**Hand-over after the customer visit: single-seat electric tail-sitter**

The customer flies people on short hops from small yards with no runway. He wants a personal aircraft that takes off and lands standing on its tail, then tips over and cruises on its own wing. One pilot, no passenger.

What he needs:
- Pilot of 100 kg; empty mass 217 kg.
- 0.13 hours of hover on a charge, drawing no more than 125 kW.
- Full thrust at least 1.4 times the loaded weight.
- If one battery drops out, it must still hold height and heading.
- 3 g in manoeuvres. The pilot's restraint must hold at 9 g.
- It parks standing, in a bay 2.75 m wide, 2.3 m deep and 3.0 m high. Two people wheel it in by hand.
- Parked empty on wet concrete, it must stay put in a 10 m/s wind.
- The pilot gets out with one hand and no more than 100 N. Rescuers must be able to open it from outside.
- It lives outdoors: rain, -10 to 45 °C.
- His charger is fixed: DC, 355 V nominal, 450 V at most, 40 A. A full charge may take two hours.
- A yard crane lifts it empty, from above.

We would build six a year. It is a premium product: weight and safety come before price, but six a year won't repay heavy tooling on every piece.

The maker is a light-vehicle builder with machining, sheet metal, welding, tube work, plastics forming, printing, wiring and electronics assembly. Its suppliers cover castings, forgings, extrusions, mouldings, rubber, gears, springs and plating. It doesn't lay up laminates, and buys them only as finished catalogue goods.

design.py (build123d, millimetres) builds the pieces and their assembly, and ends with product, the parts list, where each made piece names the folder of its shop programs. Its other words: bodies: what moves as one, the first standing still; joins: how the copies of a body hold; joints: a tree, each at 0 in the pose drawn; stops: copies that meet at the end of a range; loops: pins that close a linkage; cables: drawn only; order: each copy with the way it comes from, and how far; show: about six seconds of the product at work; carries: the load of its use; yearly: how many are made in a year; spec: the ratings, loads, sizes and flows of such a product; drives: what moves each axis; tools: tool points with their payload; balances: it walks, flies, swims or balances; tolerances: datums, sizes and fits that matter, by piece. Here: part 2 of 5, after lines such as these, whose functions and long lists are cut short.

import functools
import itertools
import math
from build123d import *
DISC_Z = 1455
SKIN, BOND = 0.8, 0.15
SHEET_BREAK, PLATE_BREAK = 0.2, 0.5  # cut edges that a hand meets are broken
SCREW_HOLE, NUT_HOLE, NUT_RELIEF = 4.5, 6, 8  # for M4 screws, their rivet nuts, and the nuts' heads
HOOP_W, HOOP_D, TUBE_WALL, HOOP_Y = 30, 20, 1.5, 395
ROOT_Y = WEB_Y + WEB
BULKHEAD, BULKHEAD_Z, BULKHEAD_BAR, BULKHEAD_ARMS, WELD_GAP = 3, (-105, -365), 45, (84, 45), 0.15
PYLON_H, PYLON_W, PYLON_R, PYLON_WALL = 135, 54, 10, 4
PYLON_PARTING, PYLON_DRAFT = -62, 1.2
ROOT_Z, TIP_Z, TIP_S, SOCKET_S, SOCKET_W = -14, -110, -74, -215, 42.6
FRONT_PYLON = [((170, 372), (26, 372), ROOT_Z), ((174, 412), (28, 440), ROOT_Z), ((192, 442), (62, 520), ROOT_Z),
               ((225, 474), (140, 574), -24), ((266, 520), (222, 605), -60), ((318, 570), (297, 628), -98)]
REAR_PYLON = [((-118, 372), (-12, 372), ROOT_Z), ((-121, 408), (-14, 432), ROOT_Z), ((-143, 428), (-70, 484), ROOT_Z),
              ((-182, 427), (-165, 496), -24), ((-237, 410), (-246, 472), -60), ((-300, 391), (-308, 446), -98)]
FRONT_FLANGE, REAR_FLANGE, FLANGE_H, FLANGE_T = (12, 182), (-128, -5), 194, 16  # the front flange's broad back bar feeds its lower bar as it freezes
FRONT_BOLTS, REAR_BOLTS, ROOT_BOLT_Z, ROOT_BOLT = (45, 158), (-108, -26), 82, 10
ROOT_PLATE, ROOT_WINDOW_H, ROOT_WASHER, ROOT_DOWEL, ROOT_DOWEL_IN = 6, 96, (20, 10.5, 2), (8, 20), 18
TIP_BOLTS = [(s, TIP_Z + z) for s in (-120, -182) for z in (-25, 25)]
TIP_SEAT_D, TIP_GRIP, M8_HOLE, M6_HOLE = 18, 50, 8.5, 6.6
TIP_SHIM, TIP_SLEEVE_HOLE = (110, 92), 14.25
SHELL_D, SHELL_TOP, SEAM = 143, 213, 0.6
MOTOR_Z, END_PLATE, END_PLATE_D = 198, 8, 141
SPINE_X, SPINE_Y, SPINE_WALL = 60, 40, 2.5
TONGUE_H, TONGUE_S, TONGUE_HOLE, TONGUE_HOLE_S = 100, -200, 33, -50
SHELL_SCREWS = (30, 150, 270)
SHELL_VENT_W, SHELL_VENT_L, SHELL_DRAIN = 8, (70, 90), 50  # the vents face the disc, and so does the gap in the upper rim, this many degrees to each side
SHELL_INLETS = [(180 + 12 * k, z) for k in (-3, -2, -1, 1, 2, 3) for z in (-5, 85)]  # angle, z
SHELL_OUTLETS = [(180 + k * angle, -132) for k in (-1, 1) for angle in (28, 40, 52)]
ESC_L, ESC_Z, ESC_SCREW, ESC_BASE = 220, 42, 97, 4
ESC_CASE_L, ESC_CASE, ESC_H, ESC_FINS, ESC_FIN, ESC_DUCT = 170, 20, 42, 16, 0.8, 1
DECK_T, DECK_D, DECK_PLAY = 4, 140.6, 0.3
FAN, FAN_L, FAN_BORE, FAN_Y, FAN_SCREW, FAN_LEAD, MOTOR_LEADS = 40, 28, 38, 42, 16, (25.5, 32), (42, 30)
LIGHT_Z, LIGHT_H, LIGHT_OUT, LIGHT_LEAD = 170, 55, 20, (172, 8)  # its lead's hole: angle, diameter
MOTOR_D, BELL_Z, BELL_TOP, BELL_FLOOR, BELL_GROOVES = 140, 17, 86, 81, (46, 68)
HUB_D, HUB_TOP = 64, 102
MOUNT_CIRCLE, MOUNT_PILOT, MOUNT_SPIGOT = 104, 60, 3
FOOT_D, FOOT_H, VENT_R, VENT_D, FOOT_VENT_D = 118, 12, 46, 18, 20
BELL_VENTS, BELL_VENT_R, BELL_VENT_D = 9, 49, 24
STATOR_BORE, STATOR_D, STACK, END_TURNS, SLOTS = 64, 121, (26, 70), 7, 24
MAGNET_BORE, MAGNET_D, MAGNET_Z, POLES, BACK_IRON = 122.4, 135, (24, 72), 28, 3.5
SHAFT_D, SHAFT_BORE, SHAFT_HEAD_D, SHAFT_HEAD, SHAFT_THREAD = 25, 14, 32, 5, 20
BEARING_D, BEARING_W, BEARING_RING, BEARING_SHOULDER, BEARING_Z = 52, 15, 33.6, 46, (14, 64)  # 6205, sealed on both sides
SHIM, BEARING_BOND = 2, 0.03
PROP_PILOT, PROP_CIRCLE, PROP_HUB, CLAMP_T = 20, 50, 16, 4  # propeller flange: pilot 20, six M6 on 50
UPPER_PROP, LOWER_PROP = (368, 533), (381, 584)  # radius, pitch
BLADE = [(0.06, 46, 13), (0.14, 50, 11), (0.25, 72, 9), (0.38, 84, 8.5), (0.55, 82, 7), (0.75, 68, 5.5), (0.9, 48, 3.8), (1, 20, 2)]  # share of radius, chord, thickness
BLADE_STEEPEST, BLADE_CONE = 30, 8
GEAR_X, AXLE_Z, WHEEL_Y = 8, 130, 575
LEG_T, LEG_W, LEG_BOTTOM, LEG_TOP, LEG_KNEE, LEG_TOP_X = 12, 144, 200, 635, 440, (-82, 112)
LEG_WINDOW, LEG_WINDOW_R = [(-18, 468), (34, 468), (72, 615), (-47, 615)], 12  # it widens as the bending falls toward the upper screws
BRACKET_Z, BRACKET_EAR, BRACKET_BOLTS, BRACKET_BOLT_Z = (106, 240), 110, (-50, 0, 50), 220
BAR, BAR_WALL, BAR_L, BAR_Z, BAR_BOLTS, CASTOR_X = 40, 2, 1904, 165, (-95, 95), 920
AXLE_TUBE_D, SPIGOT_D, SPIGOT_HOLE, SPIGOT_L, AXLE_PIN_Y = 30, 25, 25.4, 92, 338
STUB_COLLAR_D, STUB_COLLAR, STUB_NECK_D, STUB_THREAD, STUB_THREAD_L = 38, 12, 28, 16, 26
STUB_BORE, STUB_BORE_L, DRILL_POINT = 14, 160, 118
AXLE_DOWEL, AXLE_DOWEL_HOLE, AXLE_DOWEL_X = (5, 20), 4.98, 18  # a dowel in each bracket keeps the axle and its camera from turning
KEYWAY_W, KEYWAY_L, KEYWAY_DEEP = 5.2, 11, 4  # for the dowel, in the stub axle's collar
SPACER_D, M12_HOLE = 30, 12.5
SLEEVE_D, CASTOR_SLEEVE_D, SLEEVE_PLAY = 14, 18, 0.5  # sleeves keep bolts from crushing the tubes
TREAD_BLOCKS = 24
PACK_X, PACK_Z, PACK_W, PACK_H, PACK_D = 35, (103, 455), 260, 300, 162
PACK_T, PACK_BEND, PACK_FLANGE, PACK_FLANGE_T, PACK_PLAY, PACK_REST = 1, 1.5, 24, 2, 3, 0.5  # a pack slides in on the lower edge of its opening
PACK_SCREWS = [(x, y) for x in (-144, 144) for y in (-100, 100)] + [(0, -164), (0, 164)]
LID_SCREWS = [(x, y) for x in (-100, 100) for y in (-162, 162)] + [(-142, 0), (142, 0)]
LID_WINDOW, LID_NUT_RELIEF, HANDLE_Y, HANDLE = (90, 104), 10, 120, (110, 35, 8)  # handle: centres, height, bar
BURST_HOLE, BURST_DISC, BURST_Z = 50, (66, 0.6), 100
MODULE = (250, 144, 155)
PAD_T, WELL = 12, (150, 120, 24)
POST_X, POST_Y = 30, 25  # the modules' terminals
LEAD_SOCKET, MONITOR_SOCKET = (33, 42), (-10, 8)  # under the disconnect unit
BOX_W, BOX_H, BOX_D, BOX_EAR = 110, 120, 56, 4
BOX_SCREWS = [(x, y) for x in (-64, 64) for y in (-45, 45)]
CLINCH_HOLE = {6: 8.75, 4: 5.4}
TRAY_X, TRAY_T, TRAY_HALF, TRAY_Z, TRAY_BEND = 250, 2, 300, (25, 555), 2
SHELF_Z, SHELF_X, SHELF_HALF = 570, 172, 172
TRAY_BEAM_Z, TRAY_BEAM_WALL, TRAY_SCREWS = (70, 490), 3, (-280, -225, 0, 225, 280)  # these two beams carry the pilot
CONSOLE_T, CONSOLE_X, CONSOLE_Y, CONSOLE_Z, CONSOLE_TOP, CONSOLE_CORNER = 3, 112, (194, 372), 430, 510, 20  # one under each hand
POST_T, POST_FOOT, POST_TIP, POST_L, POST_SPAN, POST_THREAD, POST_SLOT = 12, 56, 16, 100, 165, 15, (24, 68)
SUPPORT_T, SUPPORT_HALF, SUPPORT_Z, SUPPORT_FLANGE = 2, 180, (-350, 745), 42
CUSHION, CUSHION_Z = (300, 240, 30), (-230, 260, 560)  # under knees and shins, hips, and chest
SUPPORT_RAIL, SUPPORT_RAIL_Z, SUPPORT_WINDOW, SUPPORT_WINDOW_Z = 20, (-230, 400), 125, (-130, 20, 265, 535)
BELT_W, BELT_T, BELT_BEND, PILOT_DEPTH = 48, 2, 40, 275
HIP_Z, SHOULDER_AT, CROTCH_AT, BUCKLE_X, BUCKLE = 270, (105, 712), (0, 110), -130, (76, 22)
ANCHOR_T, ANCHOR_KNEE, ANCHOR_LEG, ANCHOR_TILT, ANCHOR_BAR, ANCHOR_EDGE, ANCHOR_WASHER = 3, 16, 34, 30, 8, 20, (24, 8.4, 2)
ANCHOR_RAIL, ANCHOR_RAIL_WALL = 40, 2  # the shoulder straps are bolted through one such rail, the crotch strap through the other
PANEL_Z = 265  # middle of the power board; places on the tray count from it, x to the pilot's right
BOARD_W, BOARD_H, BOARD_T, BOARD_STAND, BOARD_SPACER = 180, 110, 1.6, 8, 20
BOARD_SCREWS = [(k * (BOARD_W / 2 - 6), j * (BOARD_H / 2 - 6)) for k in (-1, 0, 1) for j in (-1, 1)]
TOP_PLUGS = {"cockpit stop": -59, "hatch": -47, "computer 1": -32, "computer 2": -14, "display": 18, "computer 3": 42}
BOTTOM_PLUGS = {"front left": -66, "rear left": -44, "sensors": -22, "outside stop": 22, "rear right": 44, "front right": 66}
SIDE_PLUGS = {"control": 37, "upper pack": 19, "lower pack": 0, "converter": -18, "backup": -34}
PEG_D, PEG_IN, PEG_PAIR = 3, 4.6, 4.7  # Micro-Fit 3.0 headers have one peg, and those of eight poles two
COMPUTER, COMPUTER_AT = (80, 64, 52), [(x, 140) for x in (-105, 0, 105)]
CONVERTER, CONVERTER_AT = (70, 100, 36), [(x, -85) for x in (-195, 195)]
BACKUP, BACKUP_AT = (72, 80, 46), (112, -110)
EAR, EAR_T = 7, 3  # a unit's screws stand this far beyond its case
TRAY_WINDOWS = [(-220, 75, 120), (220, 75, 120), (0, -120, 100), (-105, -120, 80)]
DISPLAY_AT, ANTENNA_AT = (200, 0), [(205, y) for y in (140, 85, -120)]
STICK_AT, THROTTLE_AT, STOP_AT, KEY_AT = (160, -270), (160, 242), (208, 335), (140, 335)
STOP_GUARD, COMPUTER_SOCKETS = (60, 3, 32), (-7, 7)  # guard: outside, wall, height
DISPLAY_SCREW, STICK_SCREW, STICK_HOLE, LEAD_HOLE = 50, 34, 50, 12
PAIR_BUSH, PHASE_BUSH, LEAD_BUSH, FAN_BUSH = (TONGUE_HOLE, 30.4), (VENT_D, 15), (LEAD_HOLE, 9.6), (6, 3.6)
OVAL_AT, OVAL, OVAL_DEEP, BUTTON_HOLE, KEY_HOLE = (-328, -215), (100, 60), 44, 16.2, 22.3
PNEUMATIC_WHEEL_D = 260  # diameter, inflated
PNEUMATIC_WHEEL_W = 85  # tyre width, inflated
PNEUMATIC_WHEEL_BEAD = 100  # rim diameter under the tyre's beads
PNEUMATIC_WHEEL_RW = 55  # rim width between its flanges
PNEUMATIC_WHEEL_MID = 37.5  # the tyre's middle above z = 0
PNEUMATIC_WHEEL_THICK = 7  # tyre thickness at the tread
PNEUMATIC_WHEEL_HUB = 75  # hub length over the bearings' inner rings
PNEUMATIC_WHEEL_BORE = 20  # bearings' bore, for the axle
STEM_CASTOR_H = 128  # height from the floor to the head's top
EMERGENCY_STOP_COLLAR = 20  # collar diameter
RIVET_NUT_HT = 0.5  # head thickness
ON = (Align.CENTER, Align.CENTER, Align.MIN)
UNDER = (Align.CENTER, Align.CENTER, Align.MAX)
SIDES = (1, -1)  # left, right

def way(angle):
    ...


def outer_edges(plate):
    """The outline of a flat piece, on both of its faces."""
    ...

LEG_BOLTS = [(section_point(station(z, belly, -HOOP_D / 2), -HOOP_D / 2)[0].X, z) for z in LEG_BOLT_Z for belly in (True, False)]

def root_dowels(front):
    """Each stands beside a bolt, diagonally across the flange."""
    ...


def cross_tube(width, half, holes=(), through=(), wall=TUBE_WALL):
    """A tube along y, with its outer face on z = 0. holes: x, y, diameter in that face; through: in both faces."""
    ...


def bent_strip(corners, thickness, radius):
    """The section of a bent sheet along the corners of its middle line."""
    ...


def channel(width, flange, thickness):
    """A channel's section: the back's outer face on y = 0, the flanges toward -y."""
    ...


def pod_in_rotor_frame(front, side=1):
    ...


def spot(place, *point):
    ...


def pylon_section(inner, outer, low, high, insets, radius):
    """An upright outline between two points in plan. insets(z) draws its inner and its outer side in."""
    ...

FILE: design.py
@functools.cache
def pylon_body(front, hollow, tip=TIP_S):
    """The outside of a left pylon, or the room in it, from behind the cabin wall to the tip."""
    pod, hand = pod_in_rotor_frame(front), 1 if front else -1
    heading = spot(pod, 1, 0, 0) - pod.position
    rows = [*(FRONT_PYLON if front else REAR_PYLON), (*[tuple(spot(pod, SOCKET_S, k * hand * PYLON_W / 2, 0))[:2] for k in (-1, 1)], TIP_Z)]
    edges = []
    for k in (0, 1):
        points = [Vector(*row[k], row[2]) for row in rows]
        ways = [Vector(0, (points[1] - points[0]).length), heading * (points[-1] - points[-2]).length]
        edges.append(Edge.make_spline(points, ways, parameters=list(range(len(rows))), scale=False).geom_adaptor())
    flat = lambda v: Vector(v.X, v.Y)
    lean, count, sections = math.tan(math.radians(PYLON_DRAFT)), 18, []
    for k in range(count + 1):
        at = k / count * (len(rows) - 1)
        inner, outer = (Vector(edge.Value(at)) for edge in edges)
        runs = [Vector(edge.DN(at, 1)) for edge in edges]
        skew = [1 / flat(run).normalized().cross(flat(outer - inner).normalized()).length for run in runs]  # walls that cross the section aslant
        steep = max(1 / flat(run.normalized()).length for run in runs)
        square = (k / count) ** 6  # toward the socket the room's sides stand upright
        socket = (PYLON_W - SOCKET_W) / 2

        def insets(z):
            draft = lean * abs(z - PYLON_PARTING)
            return [s * ((1 - square) * (PYLON_WALL + draft) + square * socket if hollow else draft) for s in skew]
        half = PYLON_H / 2 - hollow * PYLON_WALL * steep
        sections.append(pylon_section(flat(inner), flat(outer), inner.Z - half, inner.Z + half, insets, PYLON_R - hollow * PYLON_WALL))
    return Solid.make_loft(sections).fuse(Solid.extrude(Face(sections[-1]), heading * (tip - SOCKET_S)))


def pylon_flange(front, start=ROOT_Y):
    """The root flange, with draft on its edges and its outer face."""
    (a, b), lean, sections = FRONT_FLANGE if front else REAR_FLANGE, math.tan(math.radians(PYLON_DRAFT)), []
    for z in (ROOT_Z - FLANGE_H / 2, PYLON_PARTING, ROOT_Z + FLANGE_H / 2):
        draft = lean * abs(z - PYLON_PARTING)
        back = start + draft * (start < ROOT_Y)
        sections.append(Wire.make_polygon([(a + draft, back, z), (b - draft, back, z), (b - draft, ROOT_Y + FLANGE_T - draft, z), (a + draft, ROOT_Y + FLANGE_T - draft, z)]))
    return Solid.make_loft(sections, ruled=True)


def behind_wall(front, y=ROOT_Y):
    a, b = FRONT_FLANGE if front else REAR_FLANGE
    return Solid.make_box(b - a + 40, 200, 400, Plane((a - 20, y - 200, -200)))


def root_bolts(front):
    return [(x, ROOT_Z + k * ROOT_BOLT_Z) for x in (FRONT_BOLTS if front else REAR_BOLTS) for k in SIDES]


def pylon(front, side):
    pod = pod_in_rotor_frame(front)
    with BuildPart() as part:
        add(pylon_body(front, False))
        add(behind_wall(front, ROOT_Y + 1), mode=Mode.SUBTRACT)
        add(pylon_flange(front))
        add(pylon_body(front, True, TIP_S + 10), mode=Mode.SUBTRACT)
        with Locations(*[Location((x, ROOT_Y, z), (-90, 0, 0)) for x, z in root_bolts(front)]):
            Cylinder(ROOT_BOLT / 2, FLANGE_T + 1, align=ON, mode=Mode.SUBTRACT)  # M10
        with Locations(*[Location((x, ROOT_Y, z), (-90, 0, 0)) for x, z in root_dowels(front)]):
            Cylinder(ROOT_DOWEL[0] / 2, FLANGE_T + 1, align=ON, mode=Mode.SUBTRACT)
        with Locations(*[pod * Location((s, k * TIP_GRIP / 2, z), (-90 * k, 0, 0)) for s, z in TIP_BOLTS for k in SIDES]):
            Cylinder(TIP_SEAT_D / 2, 10, align=ON, mode=Mode.SUBTRACT)
            Cylinder(M8_HOLE / 2, 10, align=UNDER, mode=Mode.SUBTRACT)
        if side < 0:
            mirror(about=Plane.XZ, mode=Mode.REPLACE)
    return part.part


def make_front_pylon_left():
    return pylon(True, 1)


def make_front_pylon_right():
    return pylon(True, -1)


def make_rear_pylon_left():
    return pylon(False, 1)


def make_rear_pylon_right():
    return pylon(False, -1)


# ---------------------------------------------------------------- pods and motors

SPINE_HALF = MOTOR_Z - END_PLATE
SHELL_SCREW_Z = MOTOR_Z - END_PLATE / 2
SHELL_HOLES = [(k * angle, k * SHELL_SCREW_Z) for k in SIDES for angle in SHELL_SCREWS]  # angle, z
SHELL_OPENINGS = [(angle, z, SCREW_HOLE) for angle, z in SHELL_HOLES] + [(LIGHT_LEAD[0], LIGHT_Z, LIGHT_LEAD[1])]
SHELL_NOTCH_W, SHELL_NOTCH_TOP = SPINE_Y + 4, TIP_Z + TONGUE_H / 2 + 2


def radial(angle, radius, z):
    """A place on a cylinder about z, with its own z pointing out."""
    return Location((0, 0, z), (0, 0, angle)) * Location((radius, 0, 0), (0, 90, 0))


def make_pod_spine():
    with BuildPart() as spine:
        Box(SPINE_X, SPINE_Y, 2 * SPINE_HALF)
        Box(SPINE_X - 2 * SPINE_WALL, SPINE_Y - 2 * SPINE_WALL, 2 * SPINE_HALF, mode=Mode.SUBTRACT)
        with Locations(*[Location((0, 0, ESC_Z + k * ESC_SCREW), (90, 0, 0)) for k in SIDES]):
            Cylinder(SCREW_HOLE / 2, SPINE_Y, mode=Mode.SUBTRACT)
    return spine.part


def make_pod_tongue():
    length = -SPINE_X / 2 - TONGUE_S
    with BuildPart() as tongue:
        with BuildSketch(Plane.YZ.offset(TONGUE_S)):
            Rectangle(SPINE_Y, TONGUE_H)
            Rectangle(SPINE_Y - 2 * SPINE_WALL, TONGUE_H - 2 * SPINE_WALL, mode=Mode.SUBTRACT)
        extrude(amount=length)
        with Locations((TONGUE_HOLE_S, 0, 0)):
            Cylinder(TONGUE_HOLE / 2, TONGUE_H, align=ON, mode=Mode.SUBTRACT)
        with Locations(*[Location((s, 0, z - TIP_Z), (90, 0, 0)) for s, z in TIP_BOLTS]):
            Cylinder(TIP_SLEEVE_HOLE / 2, SPINE_Y, mode=Mode.SUBTRACT)
    return tongue.part


TIP_SLEEVE = (SLEEVE_D, M8_HOLE, SPINE_Y)


def make_tip_sleeve():
    return sleeve(*TIP_SLEEVE)


def make_tip_shim():
    """Epoxy that is injected between the waxed tongue and the cast socket while a jig holds the pod's axis."""
    with BuildPart() as shim:
        with BuildSketch():
            with Locations((TONGUE_S + TIP_SHIM[0] / 2, 0)):
                RectangleRounded(*TIP_SHIM, 5)
            with Locations(*[(s, z - TIP_Z) for s, z in TIP_BOLTS]):
                Circle(M8_HOLE / 2, mode=Mode.SUBTRACT)
        extrude(amount=(SOCKET_W - SPINE_Y) / 2)
    return shim.part


DECK_Z = ESC_Z - ESC_L / 2
FAN_SCREWS = [(k * FAN_SCREW, side * FAN_Y + k * side * FAN_SCREW) for side in SIDES for k in SIDES]


def make_fan_deck():
    """Parts the pod's inlets from its outlets, so that the fans can draw air only through the controllers' ducts."""
    with BuildPart() as deck:
        with BuildSketch():
            Circle(DECK_D / 2)
            with Locations(((SPINE_X + DECK_PLAY) / 2, 0)):
                Rectangle(DECK_D, SPINE_Y + DECK_PLAY, align=(Align.MAX, Align.CENTER), mode=Mode.SUBTRACT)
            for places, d in (([(0, k * FAN_Y) for k in SIDES], FAN_BORE), ([(FAN_LEAD[0], k * FAN_LEAD[1]) for k in SIDES], FAN_BUSH[0]),
                              ([(MOTOR_LEADS[0], -MOTOR_LEADS[1])], PHASE_BUSH[0]), (FAN_SCREWS, 3)):  # M3
                with Locations(*places):
                    Circle(d / 2, mode=Mode.SUBTRACT)
        extrude(amount=DECK_T)
    return deck.part


def make_controller_fan():
    # Hangs under z = 0; its impeller is drawn as one with the frame
    with BuildPart() as fan:
        with BuildSketch():
            RectangleRounded(FAN, FAN, 3)
            Circle(FAN_BORE / 2, mode=Mode.SUBTRACT)
            Circle(FAN / 4)
            with PolarLocations(FAN_BORE / 2 - 4.5, 5):
                Rectangle(10.4, 1)
            with GridLocations(2 * FAN_SCREW, 2 * FAN_SCREW, 2, 2):
                Circle(1.7, mode=Mode.SUBTRACT)
        extrude(amount=-FAN_L)
    return fan.part


END_PLATE_BORE, SHELL_THREAD = 24, 10


def make_end_plate():
    with BuildPart() as plate:
        Cylinder(END_PLATE_D / 2, END_PLATE, align=UNDER)
        CounterBoreHole(END_PLATE_BORE / 2, MOUNT_PILOT / 2 + 0.05, MOUNT_SPIGOT + 0.5)
        with PolarLocations(MOUNT_CIRCLE / 2, 6, 30):
            Hole(M6_HOLE / 2)
        with PolarLocations(VENT_R, 6):
            Hole(VENT_D / 2)
        with Locations(*[radial(angle, END_PLATE_D / 2, -END_PLATE / 2) for angle in SHELL_SCREWS]):
            Cylinder(2, SHELL_THREAD, align=UNDER, mode=Mode.SUBTRACT)  # M4
    return plate.part


def make_pod_shell():
    with BuildPart() as shell:
        with BuildSketch(Plane.XY.offset(-MOTOR_Z)):
            Circle(SHELL_D / 2)
            Circle(SHELL_D / 2 - SKIN, mode=Mode.SUBTRACT)
        extrude(amount=MOTOR_Z + SHELL_TOP)
        with Locations((-SHELL_D / 2, 0, SHELL_NOTCH_TOP)):
            Box(SHELL_D / 2, SHELL_NOTCH_W, 2 * MOTOR_Z, align=UNDER, mode=Mode.SUBTRACT)
            Box(SHELL_D / 2, SEAM, 2 * MOTOR_Z, align=ON, mode=Mode.SUBTRACT)
        for vents, length in ((SHELL_INLETS, SHELL_VENT_L[0]), (SHELL_OUTLETS, SHELL_VENT_L[1])):
            with BuildSketch(*[radial(angle, SHELL_D / 2 - 3, z) for angle, z in vents]):
                SlotOverall(length, SHELL_VENT_W)
            extrude(amount=6, mode=Mode.SUBTRACT)
        with BuildSketch(Plane.XY.offset(MOTOR_Z)):  # rain and the upper motor's air leave here
            Polygon((0, 0), *[way(math.radians(180 + k * SHELL_DRAIN)) * SHELL_D for k in (-1, 0, 1)], align=None)
        extrude(amount=SHELL_TOP - MOTOR_Z, mode=Mode.SUBTRACT)
        walls = shell.faces().sort_by(SortBy.AREA)[-4:]
        chamfer([edge for wall in walls for edge in wall.edges() if edge.center().X < SHELL_D / 2 - 2 * SKIN], SHEET_BREAK)
        for angle, z, d in SHELL_OPENINGS:
            with Locations(radial(angle, SHELL_D / 2, z)):
                Cylinder(d / 2, 6, mode=Mode.SUBTRACT)
    return shell.part


def turned(profile):
    """A body of revolution about z from its radii and heights."""
    with BuildPart() as part:
        with BuildSketch(Plane.XZ):
            Polygon(*profile, align=None)
        revolve(axis=Axis.Z)
    return part.part


CARRIER_TOP, SEAT_PLAY, SEAT_R = BEARING_Z[1] + BEARING_W, 0.2, (BEARING_D + BEARING_BOND) / 2
CARRIER_OUTSIDE = [(STATOR_BORE / 2 - 1, CARRIER_TOP), (STATOR_BORE / 2, CARRIER_TOP - 1), (STATOR_BORE / 2, STACK[0]), (STATOR_BORE / 2 + 3, STACK[0]),
                   (STATOR_BORE / 2 + 3, FOOT_H), (FOOT_D / 2 - 0.5, FOOT_H), (FOOT_D / 2, FOOT_H - 0.5)]
CARRIER_UNDERSIDE = [(MOUNT_PILOT / 2 - 0.5, -MOUNT_SPIGOT), (MOUNT_PILOT / 2, 0.5 - MOUNT_SPIGOT), (MOUNT_PILOT / 2, 0), (FOOT_D / 2 - 0.5, 0), (FOOT_D / 2, 0.5)]
CARRIER_UPPER_SEAT = [(BEARING_D / 2 + 0.5, CARRIER_TOP), (SEAT_R, CARRIER_TOP - 0.5), (SEAT_R, BEARING_Z[1]), (BEARING_SHOULDER / 2, BEARING_Z[1])]
CARRIER_LOWER_SEAT = [(BEARING_D / 2 + 1, -MOUNT_SPIGOT), (BEARING_D / 2 + 1, BEARING_Z[0] - 1), (SEAT_R, BEARING_Z[0]),
                      (SEAT_R, BEARING_Z[0] + BEARING_W + SEAT_PLAY), (BEARING_SHOULDER / 2, BEARING_Z[0] + BEARING_W + SEAT_PLAY)]


def make_stator_carrier():
    with BuildPart() as carrier:
        add(turned(CARRIER_UNDERSIDE + CARRIER_OUTSIDE[::-1] + CARRIER_UPPER_SEAT + CARRIER_LOWER_SEAT[::-1]))
        with PolarLocations(MOUNT_CIRCLE / 2, 6, 30):
            Cylinder(3, FOOT_H, align=ON, mode=Mode.SUBTRACT)  # M6
        with PolarLocations(VENT_R, 6):
            Cylinder(FOOT_VENT_D / 2, FOOT_H, align=ON, mode=Mode.SUBTRACT)
    return carrier.part


BELL_OUTSIDE = [(HUB_D / 2 - 0.5, HUB_TOP), (HUB_D / 2, HUB_TOP - 0.5), (HUB_D / 2, BELL_TOP), (MOTOR_D / 2 - 3, BELL_TOP), (MOTOR_D / 2, BELL_TOP - 3)]
BELL_INSIDE = [(MAGNET_D / 2 + 0.5, BELL_Z), (MAGNET_D / 2, BELL_Z + 1), (MAGNET_D / 2, MAGNET_Z[1]), (MAGNET_D / 2 - 2, MAGNET_Z[1]),
               (MAGNET_D / 2 - 2, BELL_FLOOR), (SHAFT_D / 2, BELL_FLOOR)]
BELL_RECESS = [(SHAFT_HEAD_D / 2 + 0.5, HUB_TOP), (SHAFT_HEAD_D / 2 + 0.5, HUB_TOP - SHAFT_HEAD - 0.5), (SHAFT_D / 2 + 0.5, HUB_TOP - SHAFT_HEAD - 0.5), (SHAFT_D / 2, HUB_TOP - SHAFT_HEAD - 1)]
GROOVE_W, GROOVE_DEEP = 2, 0.6


def make_rotor_bell():
    with BuildPart() as bell:
        add(turned(BELL_OUTSIDE + [(MOTOR_D / 2, BELL_Z)] + BELL_INSIDE + BELL_RECESS[::-1]))
        with BuildSketch(Plane.XZ):
            with Locations(*[(MOTOR_D / 2, z) for z in BELL_GROOVES]):
                Rectangle(2 * GROOVE_DEEP, GROOVE_W)
        revolve(axis=Axis.Z, mode=Mode.SUBTRACT)
        with Locations((0, 0, BELL_FLOOR)):
            with PolarLocations(PROP_CIRCLE / 2, 6, 30):
                Cylinder(3, HUB_TOP - BELL_FLOOR, align=ON, mode=Mode.SUBTRACT)  # M6
            with PolarLocations(BELL_VENT_R, BELL_VENTS):
                Cylinder(BELL_VENT_D / 2, BELL_TOP - BELL_FLOOR, align=ON, mode=Mode.SUBTRACT)
    return bell.part


SHAFT_END, SHAFT_TOP, SHAFT_SEAT, SHAFT_TIGHT = 1, HUB_TOP + 12, HUB_TOP - SHAFT_HEAD - 0.5, 0.05
SHAFT_RELIEF, SHAFT_RELIEF_W, SHAFT_SHOULDER = 17.6, 3, BEARING_Z[0] + 2
SHAFT_LOWER = [(SHAFT_THREAD / 2 - 1, SHAFT_END), (SHAFT_THREAD / 2, SHAFT_END + 1), (SHAFT_THREAD / 2, SHAFT_SHOULDER), (SHAFT_D / 2 - 0.5, SHAFT_SHOULDER),
               (SHAFT_D / 2, SHAFT_SHOULDER + 1), (SHAFT_D / 2, BELL_FLOOR), ((SHAFT_D + SHAFT_TIGHT) / 2, BELL_FLOOR + 1),
               ((SHAFT_D + SHAFT_TIGHT) / 2, SHAFT_SEAT), (SHAFT_HEAD_D / 2, SHAFT_SEAT)]
SHAFT_UPPER = [(PROP_PILOT / 2 - 0.8, SHAFT_TOP), (PROP_PILOT / 2 - 0.02, SHAFT_TOP - 1), (PROP_PILOT / 2 - 0.02, SHAFT_SEAT + SHAFT_HEAD), (SHAFT_HEAD_D / 2, SHAFT_SEAT + SHAFT_HEAD)]


def make_motor_shaft():
    with BuildPart() as shaft:
        add(turned([(SHAFT_BORE / 2, SHAFT_END)] + SHAFT_LOWER + SHAFT_UPPER[::-1] + [(SHAFT_BORE / 2, SHAFT_TOP)]))
        with BuildSketch(Plane.XZ):
            with Locations((SHAFT_RELIEF / 2, SHAFT_SHOULDER)):
                Rectangle(3, SHAFT_RELIEF_W, align=(Align.MIN, Align.MAX))  # relief of the M20 x 1.5 thread
        revolve(axis=Axis.Z, mode=Mode.SUBTRACT)
    return shaft.part


def sleeve(outside, bore, length):
    with BuildPart() as part:
        Cylinder(outside / 2, length, align=ON)
        Cylinder(bore / 2, length, align=ON, mode=Mode.SUBTRACT)
    return part.part


BEARING_SPACER = (30, SHAFT_D + 0.25, BEARING_Z[1] - BEARING_Z[0] - BEARING_W)


def make_bearing_spacer():
    return sleeve(*BEARING_SPACER)


SHAFT_NUT_H = 9.6


def make_shaft_nut():
    with BuildPart() as part:
        add(sleeve(32, SHAFT_THREAD, SHAFT_NUT_H))
        chamfer(part.edges().sort_by(SortBy.LENGTH)[-2:], 1)
        with PolarLocations(16, 4):
            Box(4, 4, 3 * SHAFT_NUT_H, mode=Mode.SUBTRACT)
    return part.part


def snap_bush(hole, bore, panel):
    """Its flange lies on z = 0, and two barbed fingers catch behind the panel."""
    r, back, end, finger = hole / 2 - 0.1, -panel - 0.1, -panel - 9, 0.3 * hole
    with BuildPart() as barbs:
        add(turned([(r - 0.3, end + 4), (r, end + 4), (r + 0.6, back - 0.6), (r + 0.6, back), (r - 0.3, back)]))
        Box(2 * hole, finger, 4 * -end, mode=Mode.INTERSECT)
    with BuildPart() as bush:
        add(turned([(bore / 2, end), (r - 0.4, end), (r, end + 1), (r, 0), (r + 2, 0), (r + 2, 1.5), (bore / 2 + 0.7, 1.5), (bore / 2, 0.8)]))
        with BuildSketch(Plane.YZ):
            for z, width, mode in ((back + 0.5, finger + 1, Mode.ADD), (back, finger, Mode.SUBTRACT)):
                with Locations((0, z)):
                    Rectangle(width, 8, align=(Align.CENTER, Align.MAX), mode=mode)
        extrude(amount=hole, both=True, mode=Mode.SUBTRACT)
        add(barbs.part)
    return bush.part


def make_clamp_plate():
    """It also caps the hollow shaft against rain."""
    with BuildPart() as plate:
        with BuildSketch():
            Circle(HUB_D / 2 + 2)
            with PolarLocations(PROP_CIRCLE / 2, 6, 30):
                Circle(M6_HOLE / 2, mode=Mode.SUBTRACT)
        extrude(amount=CLAMP_T)
    return plate.part


def make_stator():
    stack = STACK[1] - STACK[0]
    with BuildPart() as stator:
        with BuildSketch(Plane.XY.offset(STACK[0])):
            Circle(STATOR_D / 2)
            Circle(STATOR_D / 2 - 2.5, mode=Mode.SUBTRACT)
            with PolarLocations(STATOR_D / 2, SLOTS, 180 / SLOTS):
                Rectangle(8, 2.5, mode=Mode.SUBTRACT)  # slot openings between the tooth shoes
            Circle(STATOR_BORE / 2 + 9.5)
            Circle(STATOR_BORE / 2 + 0.02, mode=Mode.SUBTRACT)
        extrude(amount=stack)
        with Locations((0, 0, STACK[0] + stack / 2)):
            with PolarLocations(STATOR_D / 2 - 11, SLOTS):
                Box(18, 9.6, stack + 2 * END_TURNS)  # a wound tooth
    return stator.part


def make_magnet_ring():
    with BuildPart() as ring:
        with BuildSketch(Plane.XY.offset(MAGNET_Z[0])):
            Circle(MAGNET_D / 2 - 0.03)
            Circle(MAGNET_D / 2 - BACK_IRON, mode=Mode.SUBTRACT)
            with PolarLocations(MAGNET_BORE / 2, POLES):
                Rectangle(4, 11.5, align=(Align.MIN, Align.CENTER))
        extrude(amount=MAGNET_Z[1] - MAGNET_Z[0])
    return ring.part


def make_bearing_inner():
    return sleeve(BEARING_RING, SHAFT_D, BEARING_W)


def make_bearing_outer():
    return sleeve(BEARING_D, BEARING_RING + 0.2, BEARING_W)


def make_support_ring():
    return sleeve(BEARING_RING - 0.6, SHAFT_D + 0.1, SHIM)


def propeller(radius, pitch, hand, pushes):
    """Two blades along x. hand 1 is a right-hand screw; a pusher's camber and cone look toward its motor."""
    up, sections = -1 if pushes else 1, []
    for share, chord, thick in BLADE:
        r = share * radius
        angle = min(math.atan2(pitch, math.tau * r), math.radians(BLADE_STEEPEST) * min((share - BLADE[0][0]) / 0.25, 1))
        along, across = Vector(0, hand * up * math.cos(angle), up * math.sin(angle)), Vector(0, -hand * up * math.sin(angle), up * math.cos(angle))
        middle = Vector(r, 0, PROP_HUB / 2 + up * BLADE_CONE * share ** 2)
        at = lambda u, v: middle + along * (u * chord) + across * (v * thick)
        upper = Edge.make_spline([at(0.5, 0), at(0.42, 0.36), at(0.15, 0.55), at(-0.2, 0.42), at(-0.5, 0.05)])
        lower = Edge.make_spline([at(-0.5, -0.05), at(-0.2, -0.25), at(0.15, -0.42), at(0.42, -0.28), at(0.5, 0)])
        sections.append(Wire([upper, Edge.make_line(at(-0.5, 0.05), at(-0.5, -0.05)), lower]))
    blade = Solid.make_loft(sections)
    with BuildPart() as part:
        Cylinder(HUB_D / 2 + 2, PROP_HUB, align=ON)
        with PolarLocations(0, 2):
            add(blade)
        Cylinder(PROP_PILOT / 2, 3 * PROP_HUB, mode=Mode.SUBTRACT)
        with PolarLocations(PROP_CIRCLE / 2, 6, 30):
            Cylinder(M6_HOLE / 2, 3 * PROP_HUB, mode=Mode.SUBTRACT)
    return part.part


def make_upper_propeller_right():
    return propeller(*UPPER_PROP, 1, False)


def make_upper_propeller_left():
    return propeller(*UPPER_PROP, -1, False)


def make_lower_propeller_right():
    return propeller(*LOWER_PROP, 1, True)


def make_lower_propeller_left():
    return propeller(*LOWER_PROP, -1, True)


def make_motor_controller():
    """Lies on the spine at y = 0, with its terminal box toward -x and its motor socket toward +x. Its fins stand in a duct that is open at both ends.

    It loses 310 W in hover. Its fan draws 13 l/s over 0.12 m2 of fins, which takes 7 W/K: the case stays under 90 C on a day of 45 C.
    """
    back, inside = (Align.CENTER, Align.MIN, Align.CENTER), SPINE_X - 2 * ESC_DUCT
    with BuildPart() as unit:
        Box(SPINE_X, ESC_H, ESC_L, align=back)
        with Locations((0, ESC_BASE, 0)):
            Box(inside, ESC_H - ESC_BASE - ESC_DUCT, ESC_L, align=back, mode=Mode.SUBTRACT)
        Box(SPINE_X, ESC_CASE, ESC_CASE_L, align=back)
        with GridLocations(inside / (ESC_FINS + 1), 0, ESC_FINS, 1):
            Box(ESC_FIN, ESC_H, ESC_CASE_L, align=back)
        with Locations((-42, 1, 0)):
            Box(24, 20, 40, align=back)
        with Locations((41, 1, 38)):
            Box(22, 18, 34, align=back)
        with Locations(*[Location((0, 0, k * ESC_SCREW), (-90, 0, 0)) for k in SIDES]):
            Cylinder(SCREW_HOLE / 2, 3 * ESC_BASE, mode=Mode.SUBTRACT)
            with Locations((0, 0, ESC_H)):
                Cylinder(6, 4 * ESC_DUCT, mode=Mode.SUBTRACT)  # for the driver
    return unit.part


def make_pod_light():
    with BuildPart() as light:
        with Locations((-SHELL_D / 2 - LIGHT_OUT, 0, 0)):
            Box(LIGHT_OUT + 6, 32, LIGHT_H, align=(Align.MIN, Align.CENTER, Align.CENTER))
        fillet(light.faces().sort_by(Axis.X)[0].edges(), 3)
        Cylinder(SHELL_D / 2 + 0.1, 2 * LIGHT_H, mode=Mode.SUBTRACT)
    return light.part


# ---------------------------------------------------------------- landing gear

def make_gear_leg():
    back, front = GEAR_X - LEG_W / 2, GEAR_X + LEG_W / 2
    with BuildPart() as leg:
        with BuildSketch() as outline:
            Polygon((back, LEG_BOTTOM), (front, LEG_BOTTOM), (front, LEG_KNEE), (LEG_TOP_X[1], LEG_TOP), (LEG_TOP_X[0], LEG_TOP), (back, LEG_KNEE), align=None)
            fillet(outline.vertices(), 8)
            with BuildSketch(mode=Mode.SUBTRACT) as window:
                Polygon(*LEG_WINDOW, align=None)
                fillet(window.vertices(), LEG_WINDOW_R)
            with Locations(*[(x, z + DISC_Z) for x, z in LEG_BOLTS]):
                Circle(4, mode=Mode.SUBTRACT)  # M8
            with Locations(*[(GEAR_X + x, BRACKET_BOLT_Z) for x in BRACKET_BOLTS]):
                Circle(M8_HOLE / 2, mode=Mode.SUBTRACT)
        extrude(amount=LEG_T)
        chamfer(outer_edges(leg), PLATE_BREAK)
    return leg.part


BRACKET_HOLES = [(x, BRACKET_BOLT_Z - AXLE_Z) for x in BRACKET_BOLTS] + [(x, BAR_Z - AXLE_Z) for x in BAR_BOLTS]

def make_axle_bracket():
    low, high, bar = BRACKET_Z[0] - AXLE_Z, BRACKET_Z[1] - AXLE_Z, BAR_Z - AXLE_Z
    half = [(25, low), (BRACKET_EAR, bar - BAR / 2), (BRACKET_EAR, bar + BAR / 2), (LEG_W / 2, LEG_BOTTOM - AXLE_Z), (LEG_W / 2, high)]
    with BuildPart() as bracket:
        with BuildSketch() as outline:
            Polygon(*half, *[(-x, z) for x, z in half[::-1]], align=None)
            fillet(outline.vertices(), 8)
            Circle(SPIGOT_HOLE / 2, mode=Mode.SUBTRACT)
            with Locations((AXLE_DOWEL_X, 0)):
                Circle(AXLE_DOWEL_HOLE / 2, mode=Mode.SUBTRACT)
            with Locations(*BRACKET_HOLES):
                Circle(M8_HOLE / 2, mode=Mode.SUBTRACT)
        extrude(amount=LEG_T)
    return bracket.part


HUB_START = WHEEL_Y - PNEUMATIC_WHEEL_MID - ROOT_Y
JOURNAL_D, JOURNAL_END = PNEUMATIC_WHEEL_BORE - 0.04, HUB_START + PNEUMATIC_WHEEL_HUB - 1
STUB_END, STUB_RELIEF, STUB_RELIEF_W = JOURNAL_END + STUB_THREAD_L, 13, 3
STUB_OUTER = [(STUB_THREAD / 2 - 1.3, STUB_END), (STUB_THREAD / 2, STUB_END - 1.3), (STUB_THREAD / 2, JOURNAL_END), (JOURNAL_D / 2 - 0.5, JOURNAL_END), (JOURNAL_D / 2, JOURNAL_END - 1),
              (JOURNAL_D / 2, HUB_START), (STUB_NECK_D / 2 - 1.5, HUB_START), (STUB_NECK_D / 2, HUB_START - 4), (STUB_COLLAR_D / 2 - 2, STUB_COLLAR + 4), (STUB_COLLAR_D / 2, STUB_COLLAR)]
STUB_INNER = [(SPIGOT_D / 2 - 1, -SPIGOT_L), (SPIGOT_D / 2 - 0.03, 1.5 - SPIGOT_L), (SPIGOT_D / 2 - 0.03, 0), (STUB_COLLAR_D / 2, 0)]

STUB_FLOOR = STUB_BORE_L - SPIGOT_L
STUB_HOLLOW = [(0, STUB_FLOOR + STUB_BORE / 2 / math.tan(math.radians(DRILL_POINT / 2))), (STUB_BORE / 2, STUB_FLOOR), (STUB_BORE / 2, -SPIGOT_L)]


def make_stub_axle():
    with BuildPart() as axle:
        add(turned(STUB_HOLLOW + STUB_INNER + STUB_OUTER[::-1] + [(0, STUB_END)]))
        with BuildSketch(Plane.XZ):
            with Locations((STUB_RELIEF / 2, JOURNAL_END)):
                Rectangle(3, STUB_RELIEF_W, align=(Align.MIN, Align.MIN))  # relief of the M16 thread
        revolve(axis=Axis.Z, mode=Mode.SUBTRACT)
        with Locations(Location((0, 0, AXLE_PIN_Y - ROOT_Y), (0, 90, 0))):
            Cylinder(M6_HOLE / 2, AXLE_TUBE_D, mode=Mode.SUBTRACT)
        with BuildSketch(Plane.YZ.offset(STUB_COLLAR_D / 2)):
            SlotOverall(2 * KEYWAY_L, KEYWAY_W, rotation=90)
        extrude(amount=-KEYWAY_DEEP, mode=Mode.SUBTRACT)
    return axle.part


AXLE_TUBE_HALF, AXLE_TUBE_WALL = ROOT_Y - LEG_T, 2.4


def make_axle_tube():
    with BuildPart() as tube:
        Cylinder(AXLE_TUBE_D / 2, 2 * AXLE_TUBE_HALF)
        Hole(AXLE_TUBE_D / 2 - AXLE_TUBE_WALL)
        with Locations(*[Location((0, 0, side * AXLE_PIN_Y), (0, 90, 0)) for side in SIDES]):
            Cylinder(M6_HOLE / 2, 2 * AXLE_TUBE_D, mode=Mode.SUBTRACT)
    return tube.part


def make_outrigger_bar():
    with BuildPart() as bar:
        Box(BAR_L, BAR, BAR)
        Box(BAR_L, BAR - 2 * BAR_WALL, BAR - 2 * BAR_WALL, mode=Mode.SUBTRACT)
        with GridLocations(2 * CASTOR_X, 0, 2, 1):
            Cylinder(M12_HOLE / 2, BAR, mode=Mode.SUBTRACT)
            Cylinder((CASTOR_SLEEVE_D + SLEEVE_PLAY) / 2, BAR, align=UNDER, mode=Mode.SUBTRACT)
        with Locations(*[Location((x, 0, 0), (90, 0, 0)) for x in BAR_BOLTS]):
            Cylinder(M8_HOLE / 2, BAR, mode=Mode.SUBTRACT)
            Cylinder((SLEEVE_D + SLEEVE_PLAY) / 2, BAR, align=ON, mode=Mode.SUBTRACT)
    return bar.part


SPACER_SHOULDER, SPACER_TOP = BAR_Z - BAR / 2 - STEM_CASTOR_H - 0.5, BAR_Z + BAR / 2 - BAR_WALL - STEM_CASTOR_H
SPACER_OUTSIDE = [(CASTOR_SLEEVE_D / 2 - 0.5, SPACER_TOP), (CASTOR_SLEEVE_D / 2, SPACER_TOP - 0.5), (CASTOR_SLEEVE_D / 2, SPACER_SHOULDER), (SPACER_D / 2, SPACER_SHOULDER)]
LEG_SLEEVE, BAR_SLEEVE = (SLEEVE_D, M8_HOLE, HOOP_W), (SLEEVE_D, M8_HOLE, BAR - BAR_WALL + 0.5)


def make_castor_spacer():
    """It reaches through the bar and bears under its upper wall."""
    return turned([(M12_HOLE / 2, SPACER_TOP)] + SPACER_OUTSIDE + [(SPACER_D / 2, 0), (M12_HOLE / 2, 0)])


def make_leg_sleeve():
    return sleeve(*LEG_SLEEVE)


def make_bar_sleeve():
    return sleeve(*BAR_SLEEVE)


def tube_plug(size, wall, head):
    with BuildPart() as plug:
        Box(size, size, head, align=ON)
        fillet(plug.faces().sort_by(Axis.Z)[-1].edges(), 2)
        Box(size - 2 * wall, size - 2 * wall, 13, align=UNDER)
        Box(size - 9, size - 9, 13, align=UNDER, mode=Mode.SUBTRACT)
    return plug.part


def make_tyre():
    bead, crown, half = PNEUMATIC_WHEEL_BEAD / 2, PNEUMATIC_WHEEL_D / 2, PNEUMATIC_WHEEL_W / 2
    with BuildPart() as tyre:
        with BuildSketch(Plane.XZ):
            with Locations((0, PNEUMATIC_WHEEL_MID)):
                with Locations((crown, 0)):
                    RectangleRounded(crown - bead - 12, 2 * half, 26, align=(Align.MAX, Align.CENTER))
                with Locations((bead, 0)):
                    Rectangle(24, PNEUMATIC_WHEEL_RW, align=(Align.MIN, Align.CENTER))  # beads
                    Rectangle(30, PNEUMATIC_WHEEL_RW - 20, align=(Align.MIN, Align.CENTER), mode=Mode.SUBTRACT)
                with Locations((crown - PNEUMATIC_WHEEL_THICK, 0)):
                    RectangleRounded(crown - bead - 24, 2 * half - 12, 20, align=(Align.MAX, Align.CENTER), mode=Mode.SUBTRACT)
                with Locations((crown, -9), (crown, 9)):
                    Rectangle(7, 4, mode=Mode.SUBTRACT)  # tread grooves
        revolve(axis=Axis.Z)
        with Locations(*[Location((0, 0, PNEUMATIC_WHEEL_MID + side * (half - 7)), (0, 0, 360 * (k + side / 4) / TREAD_BLOCKS)) * Location((crown - 7, 0, 0), (0, -side * 45, 0))
                         for side in SIDES for k in range(TREAD_BLOCKS)]):
            Box(9, 9, 40, mode=Mode.SUBTRACT)  # between the shoulder's blocks
    return tyre.part


def make_gear_camera():
    with BuildPart() as camera:
        with Locations((0, 0, 6)):
            Box(22, 30, 36, align=ON)
        with Locations((0, 0, 62)):
            Box(32, 36, 44)
            with Locations(Location((16, 0, 4), (0, 90, 0))):
                Cylinder(10, 8)
        Cylinder(AXLE_TUBE_D / 2 + 0.1, 60, rotation=(90, 0, 0), mode=Mode.SUBTRACT)
    return camera.part


# ---------------------------------------------------------------- battery packs: z runs from the cabin into the lobe

LID_Z = -PACK_FLANGE_T - PACK_T
HANDLE_SCREWS = [(k * HANDLE[0] / 2, HANDLE_Y) for k in SIDES]


def make_battery_case():
    """Floor and side walls. Ends and flange are welded on gas-tight; a failing cell vents through the burst disc into the lobe, which is open to the air."""
    wall, floor = (PACK_W - PACK_T) / 2, PACK_D - PACK_T / 2
    trough = bent_strip([(-wall, -PACK_FLANGE_T), (-wall, floor), (wall, floor), (wall, -PACK_FLANGE_T)], PACK_T, PACK_BEND)
    with BuildPart() as case:
        with BuildSketch(Plane.XZ):
            add(trough)
        extrude(amount=PACK_H / 2, both=True)
        with Locations(Location((wall, 0, BURST_Z), (0, 90, 0))):
            Cylinder(BURST_HOLE / 2, 4 * PACK_T, mode=Mode.SUBTRACT)
    return case.part


def make_case_end():
    with BuildPart() as end:
        with BuildSketch() as outline:
            with Locations((0, -PACK_FLANGE_T)):
                Rectangle(PACK_W - 2 * PACK_T - WELD_GAP, PACK_D + PACK_FLANGE_T - PACK_T - WELD_GAP / 2, align=(Align.CENTER, Align.MIN))
            fillet(outline.vertices().group_by(Axis.Y)[-1], PACK_BEND)
        extrude(amount=PACK_T)
    return end.part


def pack_plate(thickness, opening, corner, holes):
    with BuildPart() as plate:
        with BuildSketch():
            RectangleRounded(PACK_W + 2 * PACK_FLANGE, PACK_H + 2 * PACK_FLANGE, 12)
            RectangleRounded(*opening, corner, mode=Mode.SUBTRACT)
            for places, d in [(PACK_SCREWS, M6_HOLE), *holes]:
                with Locations(*places):
                    Circle(d / 2, mode=Mode.SUBTRACT)
        extrude(amount=thickness)
    return plate.part


def make_case_flange():
    return pack_plate(PACK_FLANGE_T, (PACK_W + 2 * WELD_GAP, PACK_H + 2 * WELD_GAP), 0.4, [(LID_SCREWS, CLINCH_HOLE[4])])


def make_battery_lid():
    """The modules' leads are plugged into the disconnect unit through the window, which the unit then covers."""
    return pack_plate(PACK_T, LID_WINDOW, 10, [(LID_SCREWS + HANDLE_SCREWS, SCREW_HOLE), (BOX_SCREWS, CLINCH_HOLE[4])])


def make_battery_pad():
    """Fire barrier of silicone foam between the cells and the lid."""
    with BuildPart() as pad:
        with BuildSketch():
            RectangleRounded(PACK_W - 3 * PACK_T, PACK_H - 3 * PACK_T, 2)
            RectangleRounded(*WELL[:2], 6, mode=Mode.SUBTRACT)
            with Locations(*HANDLE_SCREWS):
                Circle(5, mode=Mode.SUBTRACT)
        extrude(amount=PAD_T)
    return pad.part


def make_burst_disc():
    with BuildPart() as disc:
        Cylinder(BURST_DISC[0] / 2, BURST_DISC[1], align=ON)
    return disc.part


def make_pack_handle():
    span, height, bar = HANDLE
    with BuildPart() as handle:
        with BuildLine(Plane.XZ):
            FilletPolyline((0, 0), (0, height - bar / 2), (span, height - bar / 2), (span, 0), radius=12)
        with BuildSketch():
            Circle(bar / 2)
        sweep()
        with Locations((0, 0), (span, 0)):
            Cylinder(2, 10, align=ON, mode=Mode.SUBTRACT)  # M4
    return handle.part


def make_battery_module():
    """48 pouch cells in a stack, with both terminals in a well."""
    width, height, depth = MODULE
    with BuildPart() as module:
        with Locations((0, 1, 0)):
            Box(width, height, depth, align=(Align.CENTER, Align.MIN, Align.MIN))
        fillet(module.edges().filter_by(Axis.Z), 4)
        with Locations((0, height - 48, 0)):
            with GridLocations(20, 0, 10, 1):
                Box(2, 40, 4, mode=Mode.SUBTRACT)
        Box(*WELL, align=ON, mode=Mode.SUBTRACT)
        with Locations(*[(k * POST_X, POST_Y, WELL[2]) for k in SIDES]):
            Cylinder(8, 14, align=UNDER)
    return module.part


def make_contactor_box():
    """Stands on the lid at z = 0; its motor outlets look down."""
    with BuildPart() as box:
        Box(BOX_W, BOX_H, BOX_D, align=ON)
        fillet(box.edges().filter_by(Axis.Z), 6)
        Box(BOX_W + 36, BOX_H - 12, BOX_EAR, align=ON)
        with Locations(*[Location((x, -BOX_H / 2, 33), (90, 0, 0)) for x in (-22, 22)]):
            Cylinder(11, 12, align=ON)
        with Locations((0, 20, BOX_D)):
            Box(60, 24, 14, align=ON)  # service plug
        with Locations(*BOX_SCREWS):
            Cylinder(SCREW_HOLE / 2, 3 * BOX_EAR, mode=Mode.SUBTRACT)
        for (x, y), d in ((LEAD_SOCKET, 16), (MONITOR_SOCKET, 10)):  # sockets for the modules' leads and their monitors
            with Locations(*[(-x, k * y) for k in SIDES]):
                Cylinder(d / 2, BOX_EAR, align=ON, mode=Mode.SUBTRACT)
    return box.part


# ---------------------------------------------------------------- cockpit

def unit_screws(size, at):
    return [(at[0], at[1] + k * (size[1] / 2 + EAR)) for k in SIDES]


UNIT_SCREWS = ([p for at in COMPUTER_AT for p in unit_screws(COMPUTER, at)] + [p for at in CONVERTER_AT for p in unit_screws(CONVERTER, at)]
               + unit_screws(BACKUP, BACKUP_AT))
DISPLAY_SCREWS = [(DISPLAY_AT[0], DISPLAY_AT[1] + k * DISPLAY_SCREW) for k in SIDES]
CONTROL_AT = {1: THROTTLE_AT, -1: STICK_AT}
CONTROL_SCREWS = {side: [(x, y + k * STICK_SCREW) for k in SIDES] for side, (x, y) in CONTROL_AT.items()}
TRAY_SEATS, POST_SLOTS = [[(-y, z - PANEL_Z) for z in TRAY_BEAM_Z for y in row] for row in (TRAY_SCREWS, (POST_SPAN, -POST_SPAN))]
TRAY_HOLES = ([(x, y, SCREW_HOLE) for x, y in TRAY_SEATS] + TRAY_WINDOWS
              + [(x, y, 4.2) for x, y in BOARD_SCREWS] + [(x, y, CLINCH_HOLE[4]) for x, y in UNIT_SCREWS])
SHELF_HOLES = [(x, y, LEAD_HOLE) for x, y in (DISPLAY_AT, *ANTENNA_AT)] + [(x, y, CLINCH_HOLE[4]) for x, y in DISPLAY_SCREWS]
CONSOLE_HOLES = {side: [(*CONTROL_AT[side], STICK_HOLE + 1), *[(x, y, CLINCH_HOLE[4]) for x, y in CONTROL_SCREWS[side]]] for side in SIDES}
CONSOLE_HOLES[1] += [(*STOP_AT, BUTTON_HOLE), (*KEY_AT, KEY_HOLE)]
CONSOLE_SEATS = {side: [(-y, TRAY_BEAM_Z[1] - PANEL_Z) for y in TRAY_SCREWS if side * y > 0] for side in SIDES}
TRAY_FACE = Plane((TRAY_X - TRAY_T, 0, PANEL_Z), (0, -1, 0), (-1, 0, 0))
KEY_NOTCH = (3.2, 3.6)
TRAY_BEAM_X = TRAY_X + RIVET_NUT_HT
SUPPORT_X = TRAY_BEAM_X - POST_L


def make_avionics_tray():
    x, z = TRAY_X - TRAY_T / 2, SHELF_Z - TRAY_T / 2
    profile = bent_strip([(x, TRAY_Z[0]), (x, z), (SHELF_X, z)], TRAY_T, TRAY_BEND)
    with BuildPart() as tray:
        with BuildSketch(Plane.XZ):
            add(profile)
        extrude(amount=SHELF_HALF, both=True)
        with BuildSketch(TRAY_FACE):
            with Locations((0, sum(TRAY_Z) / 2 - PANEL_Z)):
                RectangleRounded(2 * TRAY_HALF, TRAY_Z[1] - TRAY_Z[0], 10)
        extrude(amount=-TRAY_T)
        with BuildSketch(TRAY_FACE):
            with Locations(*POST_SLOTS):
                RectangleRounded(*POST_SLOT, 4)
        extrude(amount=-TRAY_T, mode=Mode.SUBTRACT)
        for plane, holes in ((TRAY_FACE, TRAY_HOLES), (Plane.XY.offset(SHELF_Z), SHELF_HOLES)):
            with BuildSketch(plane):
                for u, v, d in holes:
                    with Locations((u, v)):
                        Circle(d / 2)
            extrude(amount=-TRAY_T, mode=Mode.SUBTRACT)
    return tray.part


def console(side):
    x, z = TRAY_X - TRAY_T - CONSOLE_T / 2, CONSOLE_Z - CONSOLE_T / 2
    profile = bent_strip([(x, CONSOLE_TOP), (x, z), (CONSOLE_X, z)], CONSOLE_T, CONSOLE_T)
    with BuildPart() as part:
        with BuildSketch(Plane.XZ.offset(-side * sum(CONSOLE_Y) / 2)):
            add(profile)
        extrude(amount=(CONSOLE_Y[1] - CONSOLE_Y[0]) / 2, both=True)
        fillet(part.edges().filter_by(Axis.Z).group_by(Axis.X)[0], CONSOLE_CORNER)
        with BuildSketch(TRAY_FACE):
            with Locations(*CONSOLE_SEATS[side]):
                Circle(SCREW_HOLE / 2)
        extrude(amount=CONSOLE_T, mode=Mode.SUBTRACT)
        with BuildSketch(Plane.XY.offset(CONSOLE_Z)):
            for u, v, d in CONSOLE_HOLES[side]:
                with Locations((u, v)):
                    Circle(d / 2)
            if side > 0:
                with Locations((KEY_AT[0], KEY_AT[1] + KEY_HOLE / 2)):
                    Rectangle(*KEY_NOTCH)
        extrude(amount=-CONSOLE_T, mode=Mode.SUBTRACT)
    return part.part


def make_console_left():
    return console(1)


def make_console_right():
    return console(-1)


def make_stop_guard():
    """Stands higher than the button, so that only a finger can press it."""
    r, wall, height = STOP_GUARD[0] / 2, *STOP_GUARD[1:]
    foot = EMERGENCY_STOP_COLLAR / 2 + 2
    return turned([(foot, 0), (r, 0), (r, height - 1), (r - 1, height), (r - wall, height), (r - wall, wall), (foot, wall)])


POST_OUTLINE = [(POST_FOOT / 2, 0), (POST_TIP / 2, POST_L), (-POST_TIP / 2, POST_L), (-POST_FOOT / 2, 0)]


def make_support_post():
    with BuildPart() as post:
        with BuildSketch(Plane.YZ):
            Polygon(*POST_OUTLINE, align=None)
        extrude(amount=POST_T / 2, both=True)
        with Locations((0, 0, POST_L)):
            Hole(3, POST_THREAD)  # M6
    return post.part


SUPPORT_RAIL_HALF = SUPPORT_HALF - 2 * SUPPORT_T


def make_support_rail():
    return cross_tube(SUPPORT_RAIL, SUPPORT_RAIL_HALF)


SUPPORT_SCREWS = [(k * POST_SPAN, z) for k in SIDES for z in TRAY_BEAM_Z]
SUPPORT_WINDOWS = [(k * 80, z, SUPPORT_WINDOW) for k in SIDES for z in SUPPORT_WINDOW_Z]
FACE_ANCHORS = [(k * SHOULDER_AT[0], SHOULDER_AT[1]) for k in SIDES] + [CROTCH_AT]
ANCHOR_X = SUPPORT_FLANGE - SUPPORT_T - ANCHOR_EDGE
ANCHOR_SLEEVE = (SLEEVE_D, M8_HOLE, HOOP_D - ANCHOR_RAIL_WALL)


def make_anchor_rail():
    with BuildPart() as rail:
        add(cross_tube(ANCHOR_RAIL, SUPPORT_RAIL_HALF, [(0, y, M8_HOLE) for y, _ in FACE_ANCHORS], wall=ANCHOR_RAIL_WALL))
        with Locations(*[(0, y, -HOOP_D) for y, _ in FACE_ANCHORS]):
            Cylinder((SLEEVE_D + SLEEVE_PLAY) / 2, HOOP_D / 2, align=ON, mode=Mode.SUBTRACT)
    return rail.part


def make_anchor_sleeve():
    return sleeve(*ANCHOR_SLEEVE)


def make_body_support():
    """Its back lies on the posts at x = 0, and its flanges point to the belly."""
    profile = channel(2 * SUPPORT_HALF, SUPPORT_FLANGE, SUPPORT_T)
    with BuildPart() as support:
        with BuildSketch(Plane((-SUPPORT_T, 0, SUPPORT_Z[0]), (0, 1, 0), (0, 0, 1))):
            add(profile)
        extrude(amount=SUPPORT_Z[1] - SUPPORT_Z[0], dir=(0, 0, 1))
        with BuildSketch(Plane.YZ):
            with Locations(*SUPPORT_SCREWS):
                Circle(M6_HOLE / 2)
            with Locations(*FACE_ANCHORS):
                Circle(M8_HOLE / 2)
            for y, z, d in SUPPORT_WINDOWS:
                with Locations((y, z)):
                    Circle(d / 2)
        extrude(amount=-SUPPORT_T, mode=Mode.SUBTRACT)
        with Locations(Location((ANCHOR_X, 0, HIP_Z), (90, 0, 0))):
            Cylinder(M8_HOLE / 2, 3 * SUPPORT_HALF, mode=Mode.SUBTRACT)
    return support.part


def make_cushion():
    with BuildPart() as cushion:
        with BuildSketch():
            RectangleRounded(*CUSHION[:2], 40)
        extrude(amount=CUSHION[2])
        fillet(cushion.faces().sort_by(Axis.Z)[-1].edges(), 12)
    return cushion.part


ANCHOR_LEG_PLACE = Location((ANCHOR_KNEE, 0, ANCHOR_T / 2), (0, -ANCHOR_TILT, 0))
BELT_START, BELT_RISE = [(spot(ANCHOR_LEG_PLACE, x, 0, 0).X, spot(ANCHOR_LEG_PLACE, x, 0, 0).Z) for x in (ANCHOR_LEG + 1, ANCHOR_LEG + 30)]
BUCKLE_Y = SUPPORT_HALF + BELT_RISE[1]
BELT_ENDS = [Vector(0, BUCKLE_Y - 14, HIP_Z + z) for z in (24, 12, -18)]  # of the shoulder straps and the crotch strap
ANCHOR_PLACES = ([Location(Plane((ANCHOR_X, side * SUPPORT_HALF, HIP_Z), (-1, 0, 0), (0, side, 0))) for side in SIDES]
                 + [Location(Plane((-SUPPORT_T, y, z), Vector(0, y, z) - end, (-1, 0, 0))) for (y, z), end in zip(FACE_ANCHORS, BELT_ENDS)])


def make_anchor_plate():
    """Bolted at the origin; the belt is sewn round the bar of its slot."""
    tip = spot(ANCHOR_LEG_PLACE, ANCHOR_LEG, 0, 0)
    profile = bent_strip([(-14, ANCHOR_T / 2), (ANCHOR_KNEE, ANCHOR_T / 2), (tip.X, tip.Z)], ANCHOR_T, ANCHOR_T)
    wide = BELT_W / 2 + ANCHOR_BAR
    with BuildPart() as plate:
        with BuildSketch(Plane.XZ):
            add(profile)
        extrude(amount=wide, both=True)
        with BuildSketch():
            Polygon((-14, -10), (ANCHOR_KNEE + 8, -wide), (60, -wide), (60, wide), (ANCHOR_KNEE + 8, wide), (-14, 10), align=None)
            Circle(M8_HOLE / 2, mode=Mode.SUBTRACT)
        extrude(amount=ANCHOR_LEG, mode=Mode.INTERSECT)
        with Locations(ANCHOR_LEG_PLACE * Location((ANCHOR_LEG - ANCHOR_BAR - 3, 0, 0))):
            Box(6, BELT_W + 2, 3 * ANCHOR_T, mode=Mode.SUBTRACT)
    return plate.part


def make_harness():
    """Hip belt, two shoulder straps and a crotch strap. They meet in one rotary buckle at the pilot's left hand, and a turn of it frees them all."""
    (_, out), back = BELT_RISE, PILOT_DEPTH - SUPPORT_T
    hip_back, far, buckle = ANCHOR_X + PILOT_DEPTH, -SUPPORT_HALF - BUCKLE_Y, ANCHOR_X - BUCKLE_X
    runs = [[(buckle, out)], [(hip_back, out), (hip_back, far), (buckle, far)]]
    for (y, z), end in zip(FACE_ANCHORS, BELT_ENDS):
        span = (Vector(0, y, z) - end).length
        runs.append([(BELT_RISE[0], back), (-span, back), (-span, -BUCKLE_X - SUPPORT_T)])
    with BuildPart() as harness:
        with Locations(Location((BUCKLE_X, BUCKLE_Y, HIP_Z), (90, 0, 0))):
            Cylinder(BUCKLE[0] / 2, BUCKLE[1])
        for place, run in zip(ANCHOR_PLACES, runs):
            strap = bent_strip([BELT_START, BELT_RISE, *run], BELT_T, BELT_BEND)
            with BuildSketch(Plane(place * Location(Plane.XZ))):
                add(strap)
            extrude(amount=BELT_W / 2, both=True)
            with Locations(place * ANCHOR_LEG_PLACE * Location((ANCHOR_LEG - ANCHOR_BAR / 2, 0, 0))):  # the sewn loop
                Box(ANCHOR_BAR + 2 * BELT_T, BELT_W, ANCHOR_T + 2 * BELT_T)
                Box(ANCHOR_BAR, BELT_W, ANCHOR_T, mode=Mode.SUBTRACT)
    return harness.part


def pegs(plugs):
    return [u + k * PEG_PAIR / 2 for name, u in plugs.items() for k in (SIDES if "computer" in name or "pack" in name else [0])]


def make_power_board():
    with BuildPart() as board:
        with BuildSketch():
            RectangleRounded(BOARD_W, BOARD_H, 3)
            with Locations(*BOARD_SCREWS):
                Circle(1.6, mode=Mode.SUBTRACT)
            with Locations(*[(u, k * (BOARD_H / 2 - PEG_IN)) for k, plugs in zip(SIDES, (TOP_PLUGS, BOTTOM_PLUGS)) for u in pegs(plugs)],
                           *[(k * (BOARD_W / 2 - PEG_IN), v) for k in SIDES for v in pegs(SIDE_PLUGS) if k > 0 or v != SIDE_PLUGS["backup"]]):
                Circle(PEG_D / 2, mode=Mode.SUBTRACT)
        extrude(amount=BOARD_T)
    return board.part


def make_board_spacer():
    with BuildPart() as spacer:
        with BuildSketch():
            RegularPolygon(2.75, 6, major_radius=False)
        extrude(amount=BOARD_SPACER)
        Cylinder(1.5, 6, align=UNDER)
        with Locations((0, 0, BOARD_SPACER)):
            Cylinder(1.5, 8, align=UNDER, mode=Mode.SUBTRACT)  # M3
    return spacer.part


def cased_unit(size, screw=None):
    """A bought unit on z = 0, with an ear at each end along y."""
    screw = screw or size[1] / 2 + EAR
    with BuildPart() as unit:
        Box(*size, align=ON)
        fillet(unit.edges().filter_by(Axis.Z), 4)
        with BuildSketch():
            SlotCenterToCenter(2 * screw, 2 * EAR, rotation=90)
            with GridLocations(0, 2 * screw, 1, 2):
                Circle(SCREW_HOLE / 2, mode=Mode.SUBTRACT)
        extrude(amount=EAR_T)
    return unit.part


def make_flight_computer():
    with BuildPart() as unit:
        add(cased_unit(COMPUTER))
        with Locations(*[Location((x, COMPUTER[1] / 2, 36), (-90, 0, 0)) for x in COMPUTER_SOCKETS]):
            Cylinder(3.2, 10, align=ON)  # antenna sockets of the satellite receiver and the radio
    return unit.part
